To: Design
Subject: kick-off, three-jaw pneumatic parallel gripper

We sell automation components from a catalogue to small machine builders, workshops and college labs. They ask for a small air gripper that centres round parts as it picks them up, holding either the outside or a bore. It must drop onto the adapter plates and take the finger patterns they already use. Plan for 2,000 a year.

**Performance**
- Three jaws moving together, 8 mm stroke on diameter.
- At 0.5 MPa, 30 mm out from the body's face: 82 N a jaw opening, 74 N closing.
- Payload 1.1 kg; 60 cycles a minute.
- Repeatability 0.01 mm.
- Filtered air, 0.1 to 0.6 MPa; -10 to 60 °C; no lubrication in service.

**Room**
- Height to the finger seats: 46 mm at most.
- Within a 60 mm circle closed and a 70 mm circle open.
- Mass: 270 g at most.

**Given interfaces**
- Adapter plate: 34 mm spigot, just under 2 mm high. Three M4 screws on a 44 mm circle, fitted either from the front through the gripper or from behind into it. Two 3 mm dowels opposite each other on the same circle, one of them 22.5° from a front-fitted screw, entering just under 3 mm.
- Fingers: seats 8 mm wide (h9), two M4 screws 11 mm apart, a 2 mm cross key midway between them.
- Air: two M5 fittings with gaskets, hexagon up to 8 mm across flats, both reached from one side.
- Sensing: customers may add up to four 4 mm round magnetic switches. The gripper ships without them.

The valve, throttles and stop circuit are the customer's. Processes and suppliers are open.

# The design

**What the jaws must deliver**

Full pressure is 0.6 MPa, so the worst finger load is 82 × 0.6/0.5 = 98 N. It acts 30 mm above the body, about 37 mm from the middle of the jaw's guide, which makes 3.7 N m. The payload weighs 10.8 N. Three jaws closing at 74 N with a friction coefficient of 0.1 hold 3 × 74 × 0.1 = 22 N, twice that weight.

**1. One piston and a wedge cam move all three jaws**

Three small cylinders, one behind each jaw, would not keep the jaws in step, so the part would not be centred. Levers would keep them in step, but each adds pivots with clearance. I use one axial piston that pushes a three-armed cam, and each arm runs in a sloping slot in its jaw. Air works both ways, because a spring return would grip well in one direction only.

**2. Bore 32 mm, wedge 40° from the axis**

- Opening, the piston gives 0.5 × π × 32²/4 = 402 N. Without friction each jaw gets 402/3/tan 40° = 160 N. With greased faces and a 30 mm finger I estimate that 86 N remain.
- Closing, the 9.94 mm rod takes area away and leaves 363 N. I estimate 77 to 81 N a jaw.
- A 25 mm bore gives 245 N. With the same share of loss that is about 52 N a jaw, too little.
- A 45° wedge on the 32 mm bore gives about 72 N, also too little. A 30° wedge needs over 2 mm more piston stroke, for force nobody asked for.

The piston moves 5.1 mm, so each jaw moves 5.1 × tan 40° = 4.28 mm. Play in the wedge takes 0.15/cos 40° = 0.2 mm of it.

**3. T-heads that push and pull**

A plain cone could only push the jaws out. Each cam arm therefore ends in a T, 5.6 mm wide at the head and 2.8 mm at the neck. Its outer face opens the jaw and its undersides pull it shut. The heads have 0.15 mm of play, because no grinding wheel reaches the undercut faces and they run as milled and hardened. A grip always takes up that play in one direction. The hooks also stop the cam and piston from turning.

**4. Jaws guided in the body itself**

The finger seats must be 8 mm wide, so the jaw's neck has the same width (7.98 mm) and guides it sideways. A flange 13.5 mm wide and 6.1 mm high carries the finger's moment. With the jaw open, about 17 mm of full-width flange stays in the slot, so each end carries roughly 3.7 N m/0.017 m = 220 N. Play is 0.1 mm as cut, less after coating. Jaws and cam are case-hardened 16MnCr5, running on hard-anodised 6061-T6.

**5. A hollow piston saves the height**

A 2.2 mm wall parts the cylinder from the cam's pocket. The rod's seal and guide need more length than that, so a boss 4.8 mm high stands on the wall and the piston is hollowed to pass over it. A flat piston stopping at the boss would add about 4.6 mm and bring the gripper to 45.6 mm, nearly all the room there is.

The hollow's floor meets the boss as the open stop. The cam's back meets the wall as the closed stop. At full opening the cam is still 0.2 mm short of the centre plate, so the thin plate carries no stop load.

**6. A stretched bolt between piston and rod**

Closing pulls on this joint with 0.6 × (804 − 78) = 436 N each cycle. An M5 bolt in stainless 303 is waisted to 3.9 mm, and the rod's end is drilled clear for 4.5 mm, so 6.2 mm is clamped and can stretch. Tightening to 2.5 N m gives about 2.5/(0.2 × 0.005) = 2,500 N. I estimate that 1,300 N remain once the faces settle.

**7. Air and switches around the given flange**

- M4 heads on a 44 mm circle reach 51 mm across. A 52 mm body keeps them within its outline, in recesses 7.5 mm wide that open to the side.
- The ports stand 45° apart on one side, in 9.5 mm spot faces that take the hexagon.
- The rear port's 1.2 mm drilling opens into a 33.4 mm mouth. The fitted piston seal, 33 mm across, passes it untouched before a cone squeezes it into the bore.
- Four C-slots, 4.3 mm wide behind 3.1 mm mouths, hold the switches. A magnet ring on the piston works them through the wall.
- There are no cables or hoses inside.

**How each piece is made**

- Body: extruded bar carries the switch grooves, so nobody mills four long undercuts. Slices are turned, milled, tapped and hard anodised.
- Jaws: milled from bar, case-hardened, ground on guides and pads, phosphated. Reliefs at the foot of the neck let the wheel run out.
- Cam with rod: turned, arms milled, case-hardened, ground on the rod and the three pushing faces.
- Piston and rear cap: 6061-T6, turned and hard anodised.
- Piston bolt: turned, socket broached.
- Centre plate: stainless 304, laser-cut and countersunk.
- Bought: three M2 × 4 countersunk screws, a 34 × 1.5 circlip, the slit magnet ring, a two-lobed piston seal, a U-ring for the rod and two O-rings. All the seals are nitrile.

**Assembly, jaws before cam**

1. Grease the parts. Fold the rod seal into its groove from the rear.
2. Slide in the jaws and leave them 6.7 mm out from closed.
3. Lower the cam from the front. Its heads land behind the jaws' lips, and pressing it home draws the jaws in.
4. Fit the centre plate with its three screws.
5. Fit magnet and seal to the piston, push it in from the rear and tighten the bolt, with its O-ring and thread locker. The hooks hold the cam against the key.
6. Fit the cap with its O-ring, then the circlip.
7. Cycle at 0.1 and 0.6 MPa; check leakage, stroke, force and centring.

For service, the piston seal comes out from the rear with the jaws in place. The rod seal also needs the centre plate and cam removed.

**Check against the brief**

- Stroke 8 mm: not yet shown. Nominal sizes give about 4.08 mm a jaw, almost nothing to spare, before the coat on the stops; coat and length tolerances have to be added up before release, then the stroke measured on each gripper.
- Force 82 and 74 N: to be tested. At their low end the estimates clear both by only about 4 to 5%. If either is short, the wedge angle must come down and the piston's stroke go up to keep the jaws' travel.
- Payload 1.1 kg: to be tested along with the closing force, which at 74 N a jaw holds twice the weight steadily. Hard acceleration or oily parts call for less.
- 60 cycles a minute: to be tested. At 50 mm/s a stroke takes 0.1 s of the 0.5 s available.
- Working from 0.1 to 0.6 MPa: to be tested, as seal friction decides the low end. The 2.2 mm wall's strength at 0.6 MPa has still to be worked out.
- Repeatability 0.01 mm: not shown. As cut, the rod has 0.06 mm of play and the jaws 0.1 mm; their fits after coating have to be worked out, then tested.
- -10 to 60 °C: to be tested with the chosen grease.
- No lubrication in service: greased for life; wear to be tested.
- Height: met, 41.0 mm of 46 mm.
- Circles: met, 53.2 mm closed and 61.5 mm open, over the jaws' corners (limits 60 and 70 mm).
- Mass: met, about 230 g of 270 g from the parts' volumes, to be confirmed on the scale.
- Adapter: met, 34.04 mm recess 2 mm deep, M4 holes and threads on 44 mm, 3 mm dowel hole and slot 3 mm deep.
- Fingers: met, 7.98 mm seats (h9 allows 7.964 to 8), M4 threads 11 mm apart, 2.02 mm key slot.
- Air: met, M5 ports, 9.5 mm spot faces for a hexagon 9.2 mm over corners.
- Switches: the slots fit. Sensing across 5.6 mm from magnet to slot floor is to be tested.
- 2,000 a year: the processes suit it; not costed.

Trade-offs and open points:
- The grip is lost when the air is lost, since a 40° wedge does not lock. A falling part can hurt someone, so an instruction sheet packed with each gripper must warn of it, tell people to keep clear of a held part, and call for a stop circuit that traps the gripping air, or a guard. The stop circuit is the customer's, and a guard has to suit the customer's machine, so neither is supplied. The sheet isn't written yet, so this stays open.
- The jaw slots have no wipers and the cam's pocket breathes through them, so dusty work will shorten life.
- If one jaw stalls alone at 0.6 MPa, up to 482/tan 40° = 575 N pushes the cam sideways. Over the 2.5 mm of rod guide engaged when closed, that averages 23 MPa, and more at the edge. Whether the guide bears that must be worked out before release.
- The finger seats' height and radius are my own, so fingers set up on another gripper will fit but need resetting.

design.py (build123d, millimetres) builds the pieces and their assembly, and ends with product, the parts list, where each made piece names the folder of its shop programs. Its other words: bodies: what moves as one, the first standing still; joints: a tree, each at 0 in the pose drawn; flexible: thin and springy; stops: copies that meet at the end of a range; loops: pins that close a linkage; order: each copy with the way it comes from, and how far; show: about six seconds of the product at work; along: threaded on before the wire is fixed; yearly: how many are made in a year; spec: the ratings, loads, sizes and flows of such a product; aside: pushed off its place meanwhile; drives: what moves each axis; tools: tool points with their payload.

FILE: design.py
"""Three-jaw pneumatic centring gripper: 32 mm bore, double acting, 8 mm stroke on diameter, jaws closed."""
import math

from build123d import *


JAWS = 3
FIRST_JAW = 90  # the far jaw, in degrees from +x
JAW_ANGLES = [FIRST_JAW + k * 360 / JAWS for k in range(JAWS)]
BETWEEN = 180 / JAWS  # from a jaw to the middle of the sector beside it
LEAD = 0.3  # lead-in chamfer
THREAD_SINK = 0.15  # a thread's countersink, beyond its major radius
DRILL_POINT = 140
PITCH = {2: 0.4, 4: 0.7, 5: 0.8}  # ISO metric coarse

# Body, outside
BODY_D = 52
BODY_H = 38.6
FRONT_CHAMFER_W, FRONT_CHAMFER_H = 1.9, 1.1
NEAR_SIDE = FIRST_JAW + 180  # the mounting recess between the ports
MOUNT_CIRCLE = 44
MOUNT_HOLE = 4.5  # ISO 273 clearance for M4
MOUNT_MOUTH = 5
MOUNT_RECESS_W = 7.5  # takes the head of an ISO 4762 M4 screw
MOUNT_SEAT_Z = 29.6
MOUNT_CHAMFER = 0.3  # on the recess's two upright edges

# C-slots for 4 mm round cylinder switches (SMC D-M9 and the like), whose set screw jacks them from the floor against the lips
SWITCH_SPREAD = 20  # a groove to each side of the two far recesses
SWITCH_ANGLES = [FIRST_JAW + side * BETWEEN + way * SWITCH_SPREAD for side in (-1, 1) for way in (-1, 1)]
SWITCH_FLOOR_R = 21.1
SWITCH_W, SWITCH_MOUTH = 4.3, 3.1
SWITCH_LIP_R = SWITCH_FLOOR_R + SWITCH_W / 2 * math.sqrt(2)  # here the lips close in at 45 degrees, tangent to the circle that fills the slot
SWITCH_CORNER = 0.3

# Air ports, ISO 261 M5 x 0.8, for ISO 16030 fittings with a gasket and a hexagon of up to 8 across flats, 9.2 over corners
PORT_SPREAD = 22.5
PORTS = {"open": (NEAR_SIDE + PORT_SPREAD, 6.6), "close": (NEAR_SIDE - PORT_SPREAD, 21)}  # angle, height
PORT_THREAD = 5
PORT_SPOT_D = 9.5
PORT_SPOT_DEPTH = 0.8
PORT_TAPPED, PORT_DRILLED = 4.5, 6
PORT_JET_D = 1.2  # drilling into the chamber
PORT_JET_RISE = 0.9  # ahead of the port's axis: the rear one opens between the cap and the bore's lead-in

REAR_THREAD = 4
REAR_TAPPED, REAR_DRILLED = 6, 9
DOWEL_D = 3  # H9, for ISO 2338 pins
DOWEL_DEPTH = 3
DOWEL_PILOT, DOWEL_DRILLED = 2.8, 3.6  # room under the reamer
DOWEL_SLOT_L = 5
DOWEL_ANGLE = NEAR_SIDE - PORT_SPREAD

# Cylinder
BORE = 32
CAP_SEAT_D = 34.04  # 34 H9 once anodised; its mouth is the centring recess
CAP_STEP_Z = 7.1
CLIP_GROOVE_Z = 2
CLIP_GROOVE_D, CLIP_GROOVE_W = 35.7, 1.6  # DIN 472, 34 x 1.5
CLIP_GROOVE_END = CLIP_GROOVE_Z + CLIP_GROOVE_W
CLIP_T = 1.5
SEAL_LEAD = (0.3, 0.7)  # radial and axial size of a lead-in that a small seal passes
BORE_MOUTH_D, BORE_MOUTH_L = 33.4, 1  # the fitted piston seal, 33 across, passes it and the port's drilling untouched
BORE_RAMP_L = 1.5  # then a cone of 25 degrees squeezes it into the bore
BORE_RAMP_Z = CAP_STEP_Z + BORE_MOUTH_L
BORE_FLOOR_Z = 24.4
GALLERY_D = BORE - 0.2  # round the seal boss, beyond the travel of the piston's seal and land
GALLERY_RAMP = 0.3
WALL_T = 2.2
BOSS_D, BOSS_H = 17, 4.8
ROD_BORE = 10  # ahead of the seal it guides the rod over 3.2, where the wedge's side load acts
ROD_GROOVE_D, ROD_GROOVE_W = 13, 2.5
ROD_GROOVE_LAND = 1
BOSS_Z = BORE_FLOOR_Z - BOSS_H
ROD_GROOVE_Z = BOSS_Z + ROD_GROOVE_LAND
POCKET_Z = BORE_FLOOR_Z + WALL_T
POCKET_D = 14
POCKET_ARM_W, POCKET_ARM_R = 7, 13

# Jaws and their T-slots; along a jaw, sizes are radii with the jaws closed
GUIDE_Z = 28.2
GUIDE_W = 8.08  # guides the neck
GUIDE_FLANGE_W = 13.8
GUIDE_FLANGE_H = 6.2
GUIDE_PLAY = 0.1  # as cut; anodising and phosphate leave 0.04 to 0.1 at the limits of size
JAW_W = GUIDE_W - GUIDE_PLAY
JAW_H = 12.7
FLANGE_W = 13.5
FLANGE_H = GUIDE_FLANGE_H - GUIDE_PLAY  # carries the finger's moment
JAW_Z = GUIDE_Z + GUIDE_PLAY / 2
JAW_END_R = 25.8
PAD_START_R = 8.2
PAD_MIDDLE_R = (PAD_START_R + JAW_END_R) / 2
PAD_CHAMFER = 0.3  # round the pads, and on the jaw's upright corners
RELIEF_H, RELIEF_DEPTH = 0.7, 0.15  # for the grinding wheel, at the foot of the neck
KEY_SLOT_W, KEY_SLOT_DEPTH = 2.02, 2
FINGER_THREAD = 4
FINGER_PITCH = 11
FINGER_TAPPED, FINGER_DRILLED = 8, 9.2
NOSE_R, NOSE_H = 3, 9  # the jaw's inner end, under the centre plate
NOSE_CHAMFER = 2  # lets the cam's head drop into the slot
NECK_LEAD, FLANGE_LEAD = 0.6, 0.4  # lead the neck and the flange's top into the T-slot; the lips' bevel leads the underside
MITRE_GAP = 0.6  # between two closed jaws

# Wedge: T-heads on the cam run in sloping T-slots in the jaws
WEDGE_ANGLE = 40  # from the axis
WEDGE_R = 11.5  # the pushing face, at the jaw's underside
WEDGE_PLAY = 0.15  # the undercut faces run as milled and hardened; a grip always takes the play up one way
HOOK_SLOT_W, HOOK_SLOT_T = 6, 2.2
HOOK_MOUTH_W = 3.2
HOOK_LIP_T = 2.8
HOOK_SIDE_PLAY = 0.4
HOOK_W = HOOK_SLOT_W - HOOK_SIDE_PLAY
HOOK_NECK_W = HOOK_MOUTH_W - HOOK_SIDE_PLAY
CORE_DEPTH = 5.4  # from the pushing face to the cam's core
WEDGE_RATIO = math.tan(math.radians(WEDGE_ANGLE))
STROKE = 5.1  # leaves each jaw 4 after the wedge's play and the coat on the stops
JAW_STROKE = STROKE * WEDGE_RATIO
HOOKING_LIFT = 8  # at assembly the cam's heads meet the jaws' lips this far above the cam's place

# Cam and rod
CAM_D, CAM_H = 21.5, 5.5  # the heads end short enough to pass the jaws' noses and still land behind their lips
CAM_HUB_R = 6  # to the flats between the arms
CAM_FILLET = 4
ROD_D = ROD_BORE - 0.06
ROD_RELIEF_D, ROD_RELIEF_W = 9.4, 1
ROD_CLEARED = 4.5  # drilled clear of the bolt, so that it stretches over this length too
ROD_TAPPED, ROD_DRILLED = 11.5, 12.8

# Piston, from its rear face
PISTON_Z = CAP_STEP_Z + 0.4
PISTON_L = 11.6
PISTON_D = BORE - 0.1  # the guiding land
PISTON_RIM_D = 31
PISTON_PAD_D, PISTON_PAD_H = 20, 0.3
SEAL_GROOVE_AT, SEAL_GROOVE_W, SEAL_GROOVE_D = 1.8, 3.2, 24
MAGNET_GROOVE_AT, MAGNET_GROOVE_W, MAGNET_GROOVE_D = 6.5, 4.2, 20
HOLLOW_D = BOSS_D + 0.6
HOLLOW_AT = BOSS_Z - STROKE - PISTON_Z  # its floor stops the opening stroke on the boss
ROD_SEAT_AT = HOLLOW_AT - 1.5
BOLT_SEAT_D, BOLT_SEAT_AT = 8.5, 3.8
BOLT_HOLE = 5.3  # ISO 273 fine
ROD_L = POCKET_Z - PISTON_Z - ROD_SEAT_AT

# Piston bolt, from under its head
BOLT_THREAD, BOLT_L = 5, 12  # tightened to 2.5 N m with thread locker: 2500 N of preload, 1300 N once settled, against 435 N of pull
BOLT_HEAD_D, BOLT_HEAD_H = BOLT_SEAT_D - 0.1, 5.2
BOLT_Z = PISTON_Z + BOLT_SEAT_AT
BOLT_WAIST_D, BOLT_WAIST_L = 3.9, 5  # a stretch shank of cold-drawn bar, which keeps the preload as the faces settle
BOLT_TAPER_L = 1  # from the waist to the thread
BOLT_FILLET = 0.4
BOLT_TIP_CHAMFER = 0.6
BOLT_GROOVE_AT = 1.2  # this land carries the preload
SOCKET_AF, SOCKET_DEPTH, SOCKET_DRILLED = 4, 2.4, 2.8  # for an ISO 2936 key

# O-rings and their grooves
CORD = 1.5
GLAND_DEPTH, GLAND_W = 1.2, 2  # 20 % squeeze, 74 % fill
CAP_RING_BORE, BOLT_RING_BORE = 31, 6

# Rear cap
CAP_D = CAP_SEAT_D - 0.1
CAP_Z = CLIP_GROOVE_Z + CLIP_T  # where the air holds it, against the circlip
CAP_FLOAT = 0.2  # to its step, so that the circlip always springs home
CAP_T = CAP_STEP_Z - CAP_FLOAT - CAP_Z
CAP_GROOVE_AT = 0.7
CAP_POCKET_D, CAP_POCKET_DEPTH = 11, 1.5

# Centre plate and its ISO 7046 screws
PLATE_SEAT_D = 26.6
PLATE_D = PLATE_SEAT_D - 0.5
PLATE_T = 1.2
PLATE_Z = BODY_H - PLATE_T
NOTCH_GAP = 0.35  # round the pads
NOTCH_CORNER = 0.2
SCREW_CIRCLE = 19.6
PLATE_HOLE, PLATE_SINK = 2.8, 4.4
SCREW_THREAD, SCREW_L = 2, 4  # tightened to 0.2 N m with thread locker; they end above the T-slots
SCREW_HEAD_D, SCREW_RIM = 3.8, 0.3
SCREW_CROSS, SCREW_CROSS_W, SCREW_CROSS_DEPTH = 2.4, 0.5, 1.1  # ISO 4757 H0 recess
SCREW_CROSS_CORE, SCREW_CROSS_TAPER = 1.9, 20  # the square funnel between its wings, over corners
SCREW_TAPPED, SCREW_DRILLED = 3.4, 4
SCREW_Z = BODY_H - (PLATE_SINK - SCREW_HEAD_D) / 2 + SCREW_RIM
SCREW_TURNS = (45, 0, 80)

# Bought seals, magnet and circlip
PISTON_SEAL_LOBE = 2.6
PISTON_SEAL_SQUEEZE = 0.25  # on each side, 11 % in all
ROD_SEAL_H = 2.2
ROD_SEAL_SQUEEZE = 0.15  # on each lip
MAGNET_D, MAGNET_T, MAGNET_SLIT = 31, 4, 0.4
CLIP_LUG, CLIP_BACK, CLIP_HOLE, CLIP_GAP = 5.4, 3.3, 2.5, 6.6

# Ratings
PRESSURE, PRESSURE_MAX = 0.5, 0.6  # MPa
PISTON_AREA = math.pi * BORE**2 / 4
GRIP_FORCE = 82  # N a jaw at the rated pressure, opening; 74 closing
FINGER_L = 30  # from the body's face to where that force acts
PAYLOAD = 1.1  # kg

FROM_BASE = (Align.CENTER, Align.CENTER, Align.MIN)
OUTWARD = (Align.MIN, Align.CENTER)
ON_EDGE = (Align.CENTER, Align.MIN)


def polar(r, angle, z=0):
    return [r * math.cos(math.radians(angle)), r * math.sin(math.radians(angle)), z]


def half_section(points):
    """A closed outline of (radius, height) points, to revolve about Z."""
    with BuildSketch(Plane.XZ) as section:
        with BuildLine():
            Polyline(*points, close=True)
        make_face()
    return section.sketch


def point_length(d):
    return d / 2 / math.tan(math.radians(DRILL_POINT / 2))


def tapped_hole(d, tapped, drilled, flat=False):
    """The room of a countersunk blind thread that runs from the origin toward -Z."""
    core = d - PITCH[d]
    with BuildPart() as hole:
        revolve(half_section([(0, 0), (d / 2 + THREAD_SINK, 0), (d / 2, -THREAD_SINK), (d / 2, -tapped), (core / 2, -tapped), (core / 2, -drilled),
                              (0, -drilled - (0 if flat else point_length(core)))]), Axis.Z)
    return hole.part


def wedge_plane(z, angle=0):
    """Square to the wedge of the jaw at that angle, whose underside is at z: x across the jaw, y inward from the pushing face."""
    slope = math.radians(WEDGE_ANGLE)
    return Plane(origin=polar(WEDGE_R, angle, z), x_dir=polar(1, angle + 90), z_dir=polar(-math.sin(slope), angle, math.cos(slope)))


def radial_plane(r, angle, z):
    """Looking outward from the axis, with y up."""
    return Plane(origin=polar(r, angle, z), x_dir=polar(1, angle + 90), z_dir=polar(1, angle))


def body_section(d=BODY_D):
    """The extruded bar: round, with four undercut switch grooves."""
    flank = [(d, SWITCH_MOUTH / 2), (SWITCH_LIP_R + (SWITCH_W - SWITCH_MOUTH) / 2, SWITCH_MOUTH / 2), (SWITCH_LIP_R, SWITCH_W / 2), (SWITCH_FLOOR_R, SWITCH_W / 2)]
    with BuildSketch() as groove:
        with BuildLine():
            Polyline(*flank, *[(x, -y) for x, y in reversed(flank)], close=True)
        make_face()
        fillet(groove.vertices().group_by(Axis.X)[0], SWITCH_CORNER)
    with BuildSketch() as section:
        Circle(d / 2)
        with Locations(*[Rot(0, 0, angle) for angle in SWITCH_ANGLES]):
            add(groove.sketch, mode=Mode.SUBTRACT)
        fillet(section.vertices(Select.LAST).filter_by(lambda v: math.isclose(Vector(v).length, d / 2)), SWITCH_CORNER)
    return section.sketch


def cylinder_outline():
    """Centring recess, circlip groove, cap seat, bore with its lead-in, seal boss and rod hole, from the rear face."""
    seat, bore, rod, boss = CAP_SEAT_D / 2, BORE / 2, ROD_BORE / 2, BOSS_D / 2
    return [(0, 0), (seat + LEAD, 0), (seat, LEAD), (seat, CLIP_GROOVE_Z), (CLIP_GROOVE_D / 2, CLIP_GROOVE_Z), (CLIP_GROOVE_D / 2, CLIP_GROOVE_END),
            (seat + LEAD, CLIP_GROOVE_END), (seat, CLIP_GROOVE_END + LEAD), (seat, CAP_STEP_Z),
            (BORE_MOUTH_D / 2, CAP_STEP_Z), (BORE_MOUTH_D / 2, BORE_RAMP_Z), (bore, BORE_RAMP_Z + BORE_RAMP_L), (bore, BOSS_Z - GALLERY_RAMP), (GALLERY_D / 2, BOSS_Z), (GALLERY_D / 2, BORE_FLOOR_Z),
            (boss, BORE_FLOOR_Z), (boss, BOSS_Z + LEAD), (boss - LEAD, BOSS_Z), (rod + LEAD, BOSS_Z), (rod, BOSS_Z + LEAD),
            (rod, ROD_GROOVE_Z), (ROD_GROOVE_D / 2, ROD_GROOVE_Z), (ROD_GROOVE_D / 2, ROD_GROOVE_Z + ROD_GROOVE_W), (rod, ROD_GROOVE_Z + ROD_GROOVE_W),
            (rod, POCKET_Z - LEAD), (rod + LEAD, POCKET_Z), (0, POCKET_Z)]


def recess_flank():
    """One side of a mounting recess that opens along +X, from outside the body to beside the hole."""
    half, run_out = MOUNT_RECESS_W / 2, 2
    chamfer_r = math.sqrt((BODY_D / 2) ** 2 - half**2) - MOUNT_CHAMFER
    return [(chamfer_r + run_out, half + run_out), (chamfer_r, half), (MOUNT_CIRCLE / 2, half)]


def make_body():
    r = BODY_D / 2
    section = body_section()
    rear_hole = tapped_hole(REAR_THREAD, REAR_TAPPED, REAR_DRILLED)
    screw_hole = tapped_hole(SCREW_THREAD, SCREW_TAPPED, SCREW_DRILLED)
    port_hole = tapped_hole(PORT_THREAD, PORT_TAPPED, PORT_DRILLED, flat=True)
    with BuildPart() as body:
        extrude(section, BODY_H)
        revolve(half_section([(r - FRONT_CHAMFER_W, BODY_H), (r + FRONT_CHAMFER_W, BODY_H), (r + FRONT_CHAMFER_W, BODY_H - 2 * FRONT_CHAMFER_H)]), Axis.Z, mode=Mode.SUBTRACT)
        revolve(half_section([(r - LEAD, 0), (r + LEAD, 0), (r + LEAD, 2 * LEAD)]), Axis.Z, mode=Mode.SUBTRACT)
        revolve(half_section(cylinder_outline()), Axis.Z, mode=Mode.SUBTRACT)

        # Seat of the centre plate, and the cam's pocket under it
        with Locations((0, 0, PLATE_Z)):
            Cylinder(PLATE_SEAT_D / 2, PLATE_T, align=FROM_BASE, mode=Mode.SUBTRACT)
        with BuildSketch(Plane.XY.offset(POCKET_Z)):
            Circle(POCKET_D / 2)
            with PolarLocations(POCKET_ARM_R / 2, JAWS, FIRST_JAW):
                SlotOverall(POCKET_ARM_R, POCKET_ARM_W)
        extrude(amount=BODY_H, mode=Mode.SUBTRACT)

        # T-slots
        for angle in JAW_ANGLES:
            with BuildSketch(radial_plane(0, angle, GUIDE_Z)) as guide:
                Rectangle(GUIDE_FLANGE_W, GUIDE_FLANGE_H, align=ON_EDGE)
                Rectangle(GUIDE_W, BODY_H, align=ON_EDGE)
                chamfer(guide.vertices().group_by(Axis.Y)[1].sort_by(Axis.X)[1:3], LEAD)  # the lips clear the foot of the jaw's neck
            extrude(amount=BODY_D, mode=Mode.SUBTRACT)

        # Open recesses and through holes for the mounting screws
        with BuildSketch(Plane.XY.offset(MOUNT_SEAT_Z)):
            with PolarLocations(MOUNT_CIRCLE / 2, JAWS, NEAR_SIDE):
                Circle(MOUNT_RECESS_W / 2)
            with PolarLocations(0, JAWS, NEAR_SIDE):
                Polygon(*recess_flank(), *[(x, -y) for x, y in reversed(recess_flank())], align=None)
        extrude(amount=BODY_H, mode=Mode.SUBTRACT)
        with Locations((0, 0, MOUNT_SEAT_Z)), PolarLocations(MOUNT_CIRCLE / 2, JAWS, NEAR_SIDE):
            CounterSinkHole(MOUNT_HOLE / 2, MOUNT_MOUTH / 2, counter_sink_angle=90)

        # Threads of the centre plate and of the rear face
        with Locations((0, 0, PLATE_Z)), PolarLocations(SCREW_CIRCLE / 2, JAWS, NEAR_SIDE):
            add(screw_hole, mode=Mode.SUBTRACT)
        with PolarLocations(MOUNT_CIRCLE / 2, JAWS, FIRST_JAW), Locations(Rot(180, 0, 0)):
            add(rear_hole, mode=Mode.SUBTRACT)

        # Dowel hole and slot
        with BuildSketch():
            with PolarLocations(MOUNT_CIRCLE / 2, 1, DOWEL_ANGLE):
                Circle(DOWEL_D / 2)
            with PolarLocations(MOUNT_CIRCLE / 2, 1, DOWEL_ANGLE + 180):
                SlotOverall(DOWEL_SLOT_L, DOWEL_D)
        extrude(amount=DOWEL_DEPTH, mode=Mode.SUBTRACT)
        chamfer(body.edges(Select.LAST).group_by(Axis.Z)[0], LEAD)
        with PolarLocations(MOUNT_CIRCLE / 2, 1, DOWEL_ANGLE):
            Hole(DOWEL_PILOT / 2, DOWEL_DRILLED)

        # Ports
        with Locations(*[radial_plane(r - PORT_SPOT_DEPTH, angle, z) for angle, z in PORTS.values()]):
            Cylinder(PORT_SPOT_D / 2, 2 * PORT_SPOT_DEPTH, align=FROM_BASE, mode=Mode.SUBTRACT)
            add(port_hole, mode=Mode.SUBTRACT)
            with Locations((0, PORT_JET_RISE)):
                Hole(PORT_JET_D / 2, r - BORE / 2)
    return body.part


def jaw_plan():
    """The flange from above: its inner corners are mitred, so that three jaws meet at the centre."""
    half, mitre = FLANGE_W / 2, math.radians(BETWEEN)
    apex = MITRE_GAP / 2 / math.sin(mitre)
    nose, corner = (NOSE_R - apex) * math.tan(mitre), apex + half / math.tan(mitre)
    side = [(NOSE_R, nose), (corner, half), (JAW_END_R - PAD_CHAMFER, half), (JAW_END_R, half - PAD_CHAMFER)]
    return side + [(x, -y) for x, y in reversed(side)]


def make_jaw():
    """Origin on the gripper's axis, level with the underside; the jaw opens along +X."""
    finger_hole = tapped_hole(FINGER_THREAD, FINGER_TAPPED, FINGER_DRILLED)
    with BuildPart() as jaw:
        with BuildSketch():
            with BuildLine():
                Polyline(*jaw_plan(), close=True)
            make_face()
        extrude(amount=FLANGE_H, dir=(0, 0, 1))
        chamfer(jaw.edges().group_by(Axis.Z)[-1].group_by(Axis.X)[1], FLANGE_LEAD)  # both mitres
        with BuildSketch() as neck:
            with Locations((NOSE_R, 0)):
                Rectangle(JAW_END_R - NOSE_R, JAW_W, align=OUTWARD)
            chamfer(neck.vertices().group_by(Axis.X)[0], NECK_LEAD)
            chamfer(neck.vertices().group_by(Axis.X)[-1], PAD_CHAMFER)
        extrude(amount=NOSE_H)
        with BuildSketch(Plane.XZ):
            Polygon((NOSE_R, NOSE_H - NOSE_CHAMFER), (NOSE_R + NOSE_CHAMFER, NOSE_H), (NOSE_R, NOSE_H), align=None)
        extrude(amount=JAW_W, both=True, mode=Mode.SUBTRACT)
        with BuildSketch() as pads:
            with Locations((PAD_START_R, 0)):
                Rectangle(JAW_END_R - PAD_START_R, JAW_W, align=OUTWARD)
            chamfer(pads.vertices(), PAD_CHAMFER)
        extrude(amount=JAW_H)
        with BuildSketch(Plane.YZ):
            with Locations((0, FLANGE_H)):
                Rectangle(FLANGE_W, RELIEF_H, align=ON_EDGE)
                Rectangle(JAW_W - 2 * RELIEF_DEPTH, RELIEF_H, align=ON_EDGE, mode=Mode.SUBTRACT)
        extrude(amount=BODY_D, mode=Mode.SUBTRACT)

        # Cross slot, pads and the finger's threads
        with Locations((PAD_MIDDLE_R, 0, JAW_H - KEY_SLOT_DEPTH)):
            Box(KEY_SLOT_W, FLANGE_W, KEY_SLOT_DEPTH, align=FROM_BASE, mode=Mode.SUBTRACT)
        chamfer(jaw.edges().group_by(Axis.Z)[-1], PAD_CHAMFER)
        with Locations((PAD_MIDDLE_R, 0, JAW_H)), GridLocations(FINGER_PITCH, 0, 2, 1):
            add(finger_hole, mode=Mode.SUBTRACT)

        # Sloping T-slot, and the bevel in front of its lips
        with BuildSketch(wedge_plane(0)):
            Rectangle(HOOK_SLOT_W, HOOK_SLOT_T, align=ON_EDGE)
            Rectangle(HOOK_MOUTH_W, JAW_H, align=ON_EDGE)
            with Locations((0, HOOK_SLOT_T + HOOK_LIP_T)):
                Rectangle(2 * FLANGE_W, JAW_H, align=ON_EDGE)
        extrude(amount=2 * JAW_H, both=True, mode=Mode.SUBTRACT)
    return jaw.part


def cam_star(reach):
    """Corners of the cam's three arms and the flats between them, anticlockwise; the first arm lies along +X."""
    half, flat = HOOK_W / 2, math.radians(BETWEEN)
    root = (CAM_HUB_R - half * math.sin(flat)) / math.cos(flat)
    arm = [Vector(root, -half), Vector(reach, -half), Vector(reach, half), Vector(root, half)]
    return [corner.rotate(Axis.Z, k * 360 / JAWS) for k in range(JAWS) for corner in arm]


def make_cam():
    """Origin at the middle of the head's back; the rod points to -Z."""
    rod = ROD_D / 2
    bolt_hole = tapped_hole(BOLT_THREAD, ROD_TAPPED - ROD_CLEARED, ROD_DRILLED - ROD_CLEARED)
    with BuildPart() as cam:
        with BuildSketch() as star:
            with BuildLine():
                Polyline(*cam_star(CAM_D), close=True)
            make_face()
            fillet(star.vertices().filter_by(lambda v: Vector(v).length < CAM_D / 2), CAM_FILLET)
            Circle(CAM_D / 2, mode=Mode.INTERSECT)
        extrude(amount=CAM_H)
        chamfer(cam.edges().group_by(Axis.Z)[0], LEAD)  # leads the heads into the jaws

        # Each arm is cut to a sloping T
        for k in range(JAWS):
            with BuildSketch(wedge_plane(JAW_Z - POCKET_Z, k * 360 / JAWS)):
                with Locations((0, CORE_DEPTH)):
                    Rectangle(CAM_D, CAM_D, align=(Align.CENTER, Align.MAX))
                with Locations((0, WEDGE_PLAY / 2)):
                    Rectangle(HOOK_W, HOOK_SLOT_T - WEDGE_PLAY, align=ON_EDGE, mode=Mode.SUBTRACT)
                    Rectangle(HOOK_NECK_W, CAM_D, align=ON_EDGE, mode=Mode.SUBTRACT)
            extrude(amount=CAM_D, both=True, mode=Mode.SUBTRACT)

        # Rod, with a grinding relief and the bolt's thread
        revolve(half_section([(0, 0), (ROD_RELIEF_D / 2, 0), (ROD_RELIEF_D / 2, -ROD_RELIEF_W), (rod, -ROD_RELIEF_W), (rod, SEAL_LEAD[1] - ROD_L),
                              (rod - SEAL_LEAD[0], -ROD_L), (0, -ROD_L)]), Axis.Z)
        with Locations(Location((0, 0, -ROD_L), (180, 0, 0))):
            CounterSinkHole(BOLT_HOLE / 2, BOLT_HOLE / 2 + LEAD, ROD_CLEARED, counter_sink_angle=90)
            with Locations((0, 0, -ROD_CLEARED)):
                add(bolt_hole, mode=Mode.SUBTRACT)
    return cam.part


def make_piston():
    rim, land, seat, rod, hollow = PISTON_RIM_D / 2, PISTON_D / 2, BOLT_SEAT_D / 2, ROD_BORE / 2, HOLLOW_D / 2
    seal_end, magnet_end = SEAL_GROOVE_AT + SEAL_GROOVE_W, MAGNET_GROOVE_AT + MAGNET_GROOVE_W
    outside = [(PISTON_PAD_D / 2, 0), (PISTON_PAD_D / 2 + PISTON_PAD_H, PISTON_PAD_H), (rim - LEAD, PISTON_PAD_H), (rim, PISTON_PAD_H + LEAD),
               (rim, SEAL_GROOVE_AT), (SEAL_GROOVE_D / 2, SEAL_GROOVE_AT), (SEAL_GROOVE_D / 2, seal_end), (land, seal_end),
               (land, MAGNET_GROOVE_AT), (MAGNET_GROOVE_D / 2, MAGNET_GROOVE_AT), (MAGNET_GROOVE_D / 2, magnet_end), (rim, magnet_end),
               (rim, PISTON_L - LEAD), (rim - LEAD, PISTON_L)]
    inside = [(hollow + LEAD, PISTON_L), (hollow, PISTON_L - LEAD), (hollow, HOLLOW_AT), (rod + LEAD, HOLLOW_AT), (rod, HOLLOW_AT - LEAD),
              (rod, ROD_SEAT_AT), (BOLT_HOLE / 2, ROD_SEAT_AT), (BOLT_HOLE / 2, BOLT_SEAT_AT), (seat, BOLT_SEAT_AT), (seat, SEAL_LEAD[1]), (seat + SEAL_LEAD[0], 0)]
    with BuildPart() as piston:
        revolve(half_section(outside + inside), Axis.Z)
    return piston.part


def make_piston_bolt():
    """Origin under the head; the shank points to +Z."""
    head, shank, root, waist = BOLT_HEAD_D / 2, BOLT_THREAD / 2, BOLT_SEAT_D / 2 - GLAND_DEPTH, BOLT_WAIST_D / 2
    socket, groove_end = SOCKET_AF / 2, -BOLT_GROOVE_AT - GLAND_W
    with BuildPart() as bolt:
        revolve(half_section([(0, BOLT_L), (shank - BOLT_TIP_CHAMFER, BOLT_L), (shank, BOLT_L - BOLT_TIP_CHAMFER), (shank, BOLT_WAIST_L + BOLT_TAPER_L), (waist, BOLT_WAIST_L),
                              (waist, 0), (head - LEAD, 0), (head, -LEAD), (head, -BOLT_GROOVE_AT), (root, -BOLT_GROOVE_AT), (root, groove_end), (head, groove_end),
                              (head, LEAD - BOLT_HEAD_H), (head - LEAD, -BOLT_HEAD_H), (socket + LEAD, -BOLT_HEAD_H), (socket, LEAD - BOLT_HEAD_H),
                              (socket, SOCKET_DRILLED - BOLT_HEAD_H), (0, SOCKET_DRILLED + point_length(SOCKET_AF) - BOLT_HEAD_H)]), Axis.Z)
        fillet(bolt.edges().filter_by(GeomType.CIRCLE).filter_by_position(Axis.Z, 0, 0).sort_by(SortBy.RADIUS)[0], BOLT_FILLET)
        with BuildSketch(Plane.XY.offset(-BOLT_HEAD_H)):
            RegularPolygon(socket, 6, major_radius=False)
        extrude(amount=SOCKET_DEPTH, mode=Mode.SUBTRACT)
    return bolt.part


def make_rear_cap():
    rim, root, pocket = CAP_D / 2, CAP_SEAT_D / 2 - GLAND_DEPTH, CAP_POCKET_D / 2
    with BuildPart() as cap:
        revolve(half_section([(0, 0), (rim, 0), (rim, CAP_GROOVE_AT), (root, CAP_GROOVE_AT), (root, CAP_GROOVE_AT + GLAND_W), (rim, CAP_GROOVE_AT + GLAND_W),
                              (rim, CAP_T - LEAD), (rim - LEAD, CAP_T), (pocket, CAP_T), (pocket, CAP_T - CAP_POCKET_DEPTH), (0, CAP_T - CAP_POCKET_DEPTH)]), Axis.Z)
    return cap.part


def make_centre_plate():
    with BuildPart() as plate:
        with BuildSketch() as outline:
            Circle(PLATE_D / 2)
            with PolarLocations(PAD_START_R - NOTCH_GAP, JAWS, FIRST_JAW):
                Rectangle(PLATE_D, JAW_W + 2 * NOTCH_GAP, align=OUTWARD, mode=Mode.SUBTRACT)
            fillet(outline.vertices(), NOTCH_CORNER)
        extrude(amount=PLATE_T)
        with Locations((0, 0, PLATE_T)), PolarLocations(SCREW_CIRCLE / 2, JAWS, NEAR_SIDE):
            CounterSinkHole(PLATE_HOLE / 2, PLATE_SINK / 2, counter_sink_angle=90)
    return plate.part


def make_plate_screw():
    """Origin at the top of the head."""
    head, shank, tip = SCREW_HEAD_D / 2, SCREW_THREAD / 2, PITCH[SCREW_THREAD] / 2
    with BuildPart() as screw:
        revolve(half_section([(0, 0), (head, 0), (head, -SCREW_RIM), (shank, shank - head - SCREW_RIM), (shank, tip - SCREW_L), (shank - tip, -SCREW_L), (0, -SCREW_L)]), Axis.Z)
        for plane in (Plane.XZ, Plane.YZ):
            with BuildSketch(plane):
                Polygon((-SCREW_CROSS / 2, 0), (-SCREW_CROSS_W / 2, -SCREW_CROSS_DEPTH), (SCREW_CROSS_W / 2, -SCREW_CROSS_DEPTH), (SCREW_CROSS / 2, 0), align=None)
            extrude(amount=SCREW_CROSS_W / 2, both=True, mode=Mode.SUBTRACT)
        with BuildSketch():
            RegularPolygon(SCREW_CROSS_CORE / 2, 4)
        extrude(amount=-SCREW_CROSS_DEPTH, taper=SCREW_CROSS_TAPER, mode=Mode.SUBTRACT)
    return screw.part


def make_circlip():
    """Sprung into its groove, with the gap at -Y."""
    outer = CLIP_GROOVE_D / 2
    reach, across = outer - CLIP_LUG + CLIP_HOLE, CLIP_GAP / 2 + CLIP_HOLE
    turn = math.asin(across / reach)
    with BuildPart() as ring:
        with BuildSketch() as flat:
            Circle(outer + CLIP_BACK)
            with Locations((0, -0.2 * CLIP_BACK)):
                Circle(outer - 0.8 * CLIP_BACK, mode=Mode.SUBTRACT)  # off centre: the ring thins toward its lugs
            with Locations(Rot(0, 0, math.degrees(turn))), Locations((-CLIP_GAP / 4, -outer)):
                Rectangle(2 * CLIP_HOLE + CLIP_GAP / 2, 2 * CLIP_LUG)
            mirror(about=Plane.YZ)
            Circle(outer, mode=Mode.INTERSECT)
            Rectangle(CLIP_GAP, 2 * outer, align=(Align.CENTER, Align.MAX), mode=Mode.SUBTRACT)
            fillet(flat.vertices(), 0.2 * CLIP_BACK)
            with Locations(*[(side * across, -reach * math.cos(turn)) for side in (-1, 1)]):
                Circle(CLIP_HOLE / 2, mode=Mode.SUBTRACT)  # for the pliers
        extrude(amount=CLIP_T)
    return ring.part


def make_magnet():
    """Slit once, so that it opens over the piston's rim."""
    with BuildPart() as magnet:
        with BuildSketch():
            Circle(MAGNET_D / 2)
            Circle(MAGNET_GROOVE_D / 2, mode=Mode.SUBTRACT)
            Rectangle(MAGNET_D, MAGNET_SLIT, align=OUTWARD, mode=Mode.SUBTRACT)
        extrude(amount=MAGNET_T)
    return magnet.part


def make_piston_seal():
    """Two lobes side by side, at their free size."""
    lobe = PISTON_SEAL_LOBE / 2
    with BuildPart() as seal:
        with BuildSketch(Plane.XZ):
            with Locations((SEAL_GROOVE_D / 2 - PISTON_SEAL_SQUEEZE + lobe, 0), (BORE / 2 + PISTON_SEAL_SQUEEZE - lobe, 0)):
                Circle(lobe)
        revolve(axis=Axis.Z)
    return seal.part


def make_rod_seal():
    """A U-ring at its free size: the heel on z = 0, the lips toward -Z and the pressure."""
    inner, outer, h = ROD_BORE / 2, ROD_GROOVE_D / 2, ROD_SEAL_H
    w = outer - inner
    with BuildPart() as seal:
        revolve(half_section([(inner + 0.05 * w, 0), (outer - 0.05 * w, 0), (outer, -0.4 * h), (outer + ROD_SEAL_SQUEEZE, -0.85 * h), (outer - 0.15 * w, -h),
                              (outer - 0.4 * w, -0.55 * h), (inner + 0.4 * w, -0.55 * h), (inner + 0.15 * w, -h), (ROD_D / 2 - ROD_SEAL_SQUEEZE, -0.85 * h), (inner, -0.4 * h)]), Axis.Z)
    return seal.part


def o_ring(bore):
    with BuildPart() as ring:
        Torus((bore + CORD) / 2, CORD / 2)
    return ring.part


def make_cap_o_ring():
    return o_ring(CAP_RING_BORE)


def make_bolt_o_ring():
    return o_ring(BOLT_RING_BORE)


if __name__ == "__main__":
    jaw, plate_screw = make_jaw(), make_plate_screw()
    assembly = Compound(children=[
        Location((0, 0, 0)) * make_body(),  # Body-1
        *[Location((0, 0, JAW_Z), (0, 0, angle)) * jaw for angle in JAW_ANGLES],  # Jaw
        Location((0, 0, POCKET_Z), (0, 0, FIRST_JAW)) * make_cam(),  # Cam-1
        Location((0, 0, PISTON_Z)) * make_piston(),  # Piston-1
        Location((0, 0, BOLT_Z)) * make_piston_bolt(),  # Piston bolt-1
        Location((0, 0, CAP_Z)) * make_rear_cap(),  # Rear cap-1
        Location((0, 0, PLATE_Z)) * make_centre_plate(),  # Centre plate-1
        *[Location(polar(SCREW_CIRCLE / 2, angle + BETWEEN, SCREW_Z), (0, 0, turn)) * plate_screw for angle, turn in zip(JAW_ANGLES, SCREW_TURNS)],  # Plate screw
        Location((0, 0, CLIP_GROOVE_Z)) * make_circlip(),  # Circlip-1
        Location((0, 0, PISTON_Z + MAGNET_GROOVE_AT + (MAGNET_GROOVE_W - MAGNET_T) / 2), (0, 0, NEAR_SIDE)) * make_magnet(),  # Magnet-1
        Location((0, 0, PISTON_Z + SEAL_GROOVE_AT + SEAL_GROOVE_W / 2)) * make_piston_seal(),  # Piston seal-1
        Location((0, 0, ROD_GROOVE_Z + ROD_GROOVE_W)) * make_rod_seal(),  # Rod seal-1
        Location((0, 0, CAP_Z + CAP_GROOVE_AT + GLAND_W / 2)) * make_cap_o_ring(),  # Cap O-ring-1
        Location((0, 0, BOLT_Z - BOLT_GROOVE_AT - GLAND_W / 2)) * make_bolt_o_ring(),  # Bolt O-ring-1
    ])

UP, DOWN = [0, 0, 1], [0, 0, -1]
NITRILE = {"material": "rubber NBR", "finish": "black rubber"}
NUMBERED_JAWS = list(enumerate(JAW_ANGLES, 1))

product = {
    "name": "Three-jaw pneumatic centring gripper, 32 mm bore",
    "yearly": 2000,
    "pieces": {
        "Body": {"folder": "body", "material": "aluminium 6061-T6", "finish": "#cfcfcd anodised aluminium"},
        "Jaw": {"folder": "jaw", "material": "case-hardening steel 16MnCr5", "finish": "#908c89 phosphated steel"},
        "Cam": {"folder": "cam", "material": "case-hardening steel 16MnCr5", "finish": "steel",
                "threads": [{"male": False, "d": BOLT_THREAD, "pitch": PITCH[BOLT_THREAD], "from": [0, 0, ROD_CLEARED - ROD_L], "to": [0, 0, ROD_TAPPED - ROD_L]}]},
        "Piston": {"folder": "piston", "material": "aluminium 6061-T6", "finish": "#cfcfcd anodised aluminium"},
        "Piston bolt": {"folder": "piston_bolt", "material": "stainless steel 303", "finish": "stainless steel",
                        "threads": [{"male": True, "d": BOLT_THREAD, "pitch": PITCH[BOLT_THREAD], "from": [0, 0, BOLT_WAIST_L + BOLT_TAPER_L], "to": [0, 0, BOLT_L]}]},
        "Rear cap": {"folder": "rear_cap", "material": "aluminium 6061-T6", "finish": "#cfcfcd anodised aluminium"},
        "Centre plate": {"folder": "centre_plate", "material": "stainless steel 304", "finish": "#e9e6e3 polished stainless steel"},
        "Plate screw": {"bought": "countersunk cross-recess screw ISO 7046 M2 x 4", "material": "steel", "finish": "nickel", "grams": 0.11,
                        "threads": [{"male": True, "d": SCREW_THREAD, "pitch": PITCH[SCREW_THREAD], "from": [0, 0, (SCREW_THREAD - SCREW_HEAD_D) / 2 - SCREW_RIM], "to": [0, 0, -SCREW_L]}]},
        "Circlip": {"bought": "bore circlip DIN 472 34 x 1.5, groove 35.7 x 1.6", "material": "spring steel", "finish": "nickel", "grams": 3.1, "flexible": True},
        # The magnet is rubber filled with ferrite, three times as dense as plain NBR
        "Magnet": {"bought": "rubber magnet ring 31 x 20 x 4 for 32 mm air cylinders, slit, magnetised along", "material": "rubber NBR", "finish": "#3a3330 rubber", "grams": 6.3},
        "Piston seal": {"bought": "pneumatic piston seal 32 x 24 x 2.6, two-lobed, double acting, NBR, 10 bar", "grams": 1.1, **NITRILE},
        "Rod seal": {"bought": "pneumatic rod seal 10 x 13 x 2.2, U-ring, NBR, 10 bar", "grams": 0.1, **NITRILE},
        "Cap O-ring": {"bought": "ORING 31x1.5", **NITRILE},
        "Bolt O-ring": {"bought": "ORING 6x1.5", **NITRILE},
    },
    "bodies": {
        "body": ["Body-1"],
        "piston": ["Cam-1", "Piston-1", "Piston bolt-1", "Magnet-1", "Piston seal-1", "Bolt O-ring-1"],
        **{f"jaw {n}": [f"Jaw-{n}"] for n, _ in NUMBERED_JAWS},
    },
    "joints": [
        {"name": "piston", "type": "slide", "on": "body", "moves": "piston", "at": [0, 0, POCKET_Z], "axis": UP, "range": [0, STROKE]},
        *[{"name": f"jaw {n}", "type": "slide", "on": "body", "moves": f"jaw {n}", "at": polar(PAD_MIDDLE_R, angle, JAW_Z + FLANGE_H / 2),
           "axis": polar(1, angle), "range": [0, JAW_STROKE]} for n, angle in NUMBERED_JAWS],
    ],
    "loops": [{"between": [f"jaw {n}", "piston"], "type": "slot", "at": list(wedge_plane(JAW_Z, angle).from_local_coords((0, HOOK_SLOT_T / 2, HOOK_SLOT_T))),
               "axis": list(wedge_plane(JAW_Z, angle).x_dir), "along": list(wedge_plane(JAW_Z, angle).z_dir)} for n, angle in NUMBERED_JAWS],
    "stops": [{"joint": "piston", "at": 0, "between": ["Cam-1", "Body-1"]}, {"joint": "piston", "at": STROKE, "between": ["Piston-1", "Body-1"]}],
    # Supply: filtered air at 0.1 to 0.6 MPa from an outside 5/2 valve. The rear port opens the jaws, the front port closes them.
    # There is no wiring: 4 mm round switches for the four C-slots, which sense the piston's magnet, are an accessory.
    # The ratings are those of opening; the rod makes closing a tenth weaker, 363 and 435 N
    "drives": [{"joint": "piston", "by": ["Body-1", "Piston-1"], "rated": round(PRESSURE * PISTON_AREA), "peak": round(PRESSURE_MAX * PISTON_AREA), "speed": 50}],
    "tools": [{"on": "Jaw-1", "at": polar(PAD_MIDDLE_R, FIRST_JAW, JAW_Z + JAW_H), "payload_kg": PAYLOAD}],
    "order": [
        {"put": ["Body-1"]},
        {"put": ["Rod seal-1"], "from": DOWN, "travel": 30},
        *[{"put": [f"Jaw-{n}"], "from": polar(1, angle), "travel": 30} for n, angle in NUMBERED_JAWS],
        # The jaws are left 6.7 out, give or take 0.4. The cam comes straight down until its heads lie behind their lips;
        # pressed home from there, it draws them in. The offsets are those of that moment, seen from the cam.
        {"put": ["Cam-1"], "from": UP, "travel": 35,
         "aside": {"Body-1": [0, 0, -HOOKING_LIFT], "Rod seal-1": [0, 0, -HOOKING_LIFT],
                   **{f"Jaw-{n}": polar(HOOKING_LIFT * WEDGE_RATIO, angle, -HOOKING_LIFT) for n, angle in NUMBERED_JAWS}}},
        {"put": ["Centre plate-1"], "from": UP, "travel": 10},
        {"put": [f"Plate screw-{n}" for n, _ in NUMBERED_JAWS], "from": UP, "travel": 12},
        {"group": "piston", "steps": [{"put": ["Piston-1"]}, {"put": ["Magnet-1"], "from": UP, "travel": 12}, {"put": ["Piston seal-1"], "from": DOWN, "travel": 10}]},
        {"put": ["@piston"], "from": DOWN, "travel": 25},
        {"group": "bolt", "steps": [{"put": ["Piston bolt-1"]}, {"put": ["Bolt O-ring-1"], "from": UP, "travel": 15}]},
        {"put": ["@bolt"], "from": DOWN, "travel": 25},
        {"group": "cap", "steps": [{"put": ["Rear cap-1"]}, {"put": ["Cap O-ring-1"], "from": UP, "travel": 8}]},
        {"put": ["@cap"], "from": DOWN, "travel": 15},
        {"put": ["Circlip-1"], "from": DOWN, "travel": 10},
    ],
    "show": [
        {"move": {"piston": STROKE}, "seconds": 1.2}, {"move": {"piston": 0}, "seconds": 1.2},
        {"move": {"piston": STROKE}, "seconds": 0.8}, {"move": {"piston": 0}, "seconds": 0.8},
        *[{"move": {"piston": to}, "seconds": 0.5} for to in (STROKE, 0, STROKE, 0)],  # the rated 60 cycles a minute
    ],
    "spec": {
        "size": [BODY_D, BODY_D, JAW_Z + JAW_H],
        "grams": 237,
        "mates": [["Body-1", f"PCD {MOUNT_CIRCLE}"], ["Body-1", f"M{PORT_THREAD}"], ["Jaw-1", f"M{FINGER_THREAD}"]],
        "work": [{"drive": "piston", "by": "fluid", "out": "jaw 1", "travel": 4, "newtons": JAWS * GRIP_FORCE, "rated": round(PRESSURE * PISTON_AREA)}],
        "loads": [{"in": "Body-1", "bar": 10 * PRESSURE_MAX},
                  *[{"on": f"Jaw-{n}", "newtons": round(GRIP_FORCE * PRESSURE_MAX / PRESSURE), "way": polar(-1, angle), "at": polar(PAD_MIDDLE_R, angle, BODY_H + FINGER_L)}
                    for n, angle in NUMBERED_JAWS]],
        "flows": [{"of": "air", "bar": 10 * PRESSURE_MAX, "in": polar(BODY_D / 2 - 2, angle, z), "out": polar(PISTON_RIM_D / 2 - 2, angle, chamber), "bore": 0.8}
                  for (angle, z), chamber in zip(PORTS.values(), (PISTON_Z - 0.1, BOSS_Z + BOSS_H / 2))],
    },
}
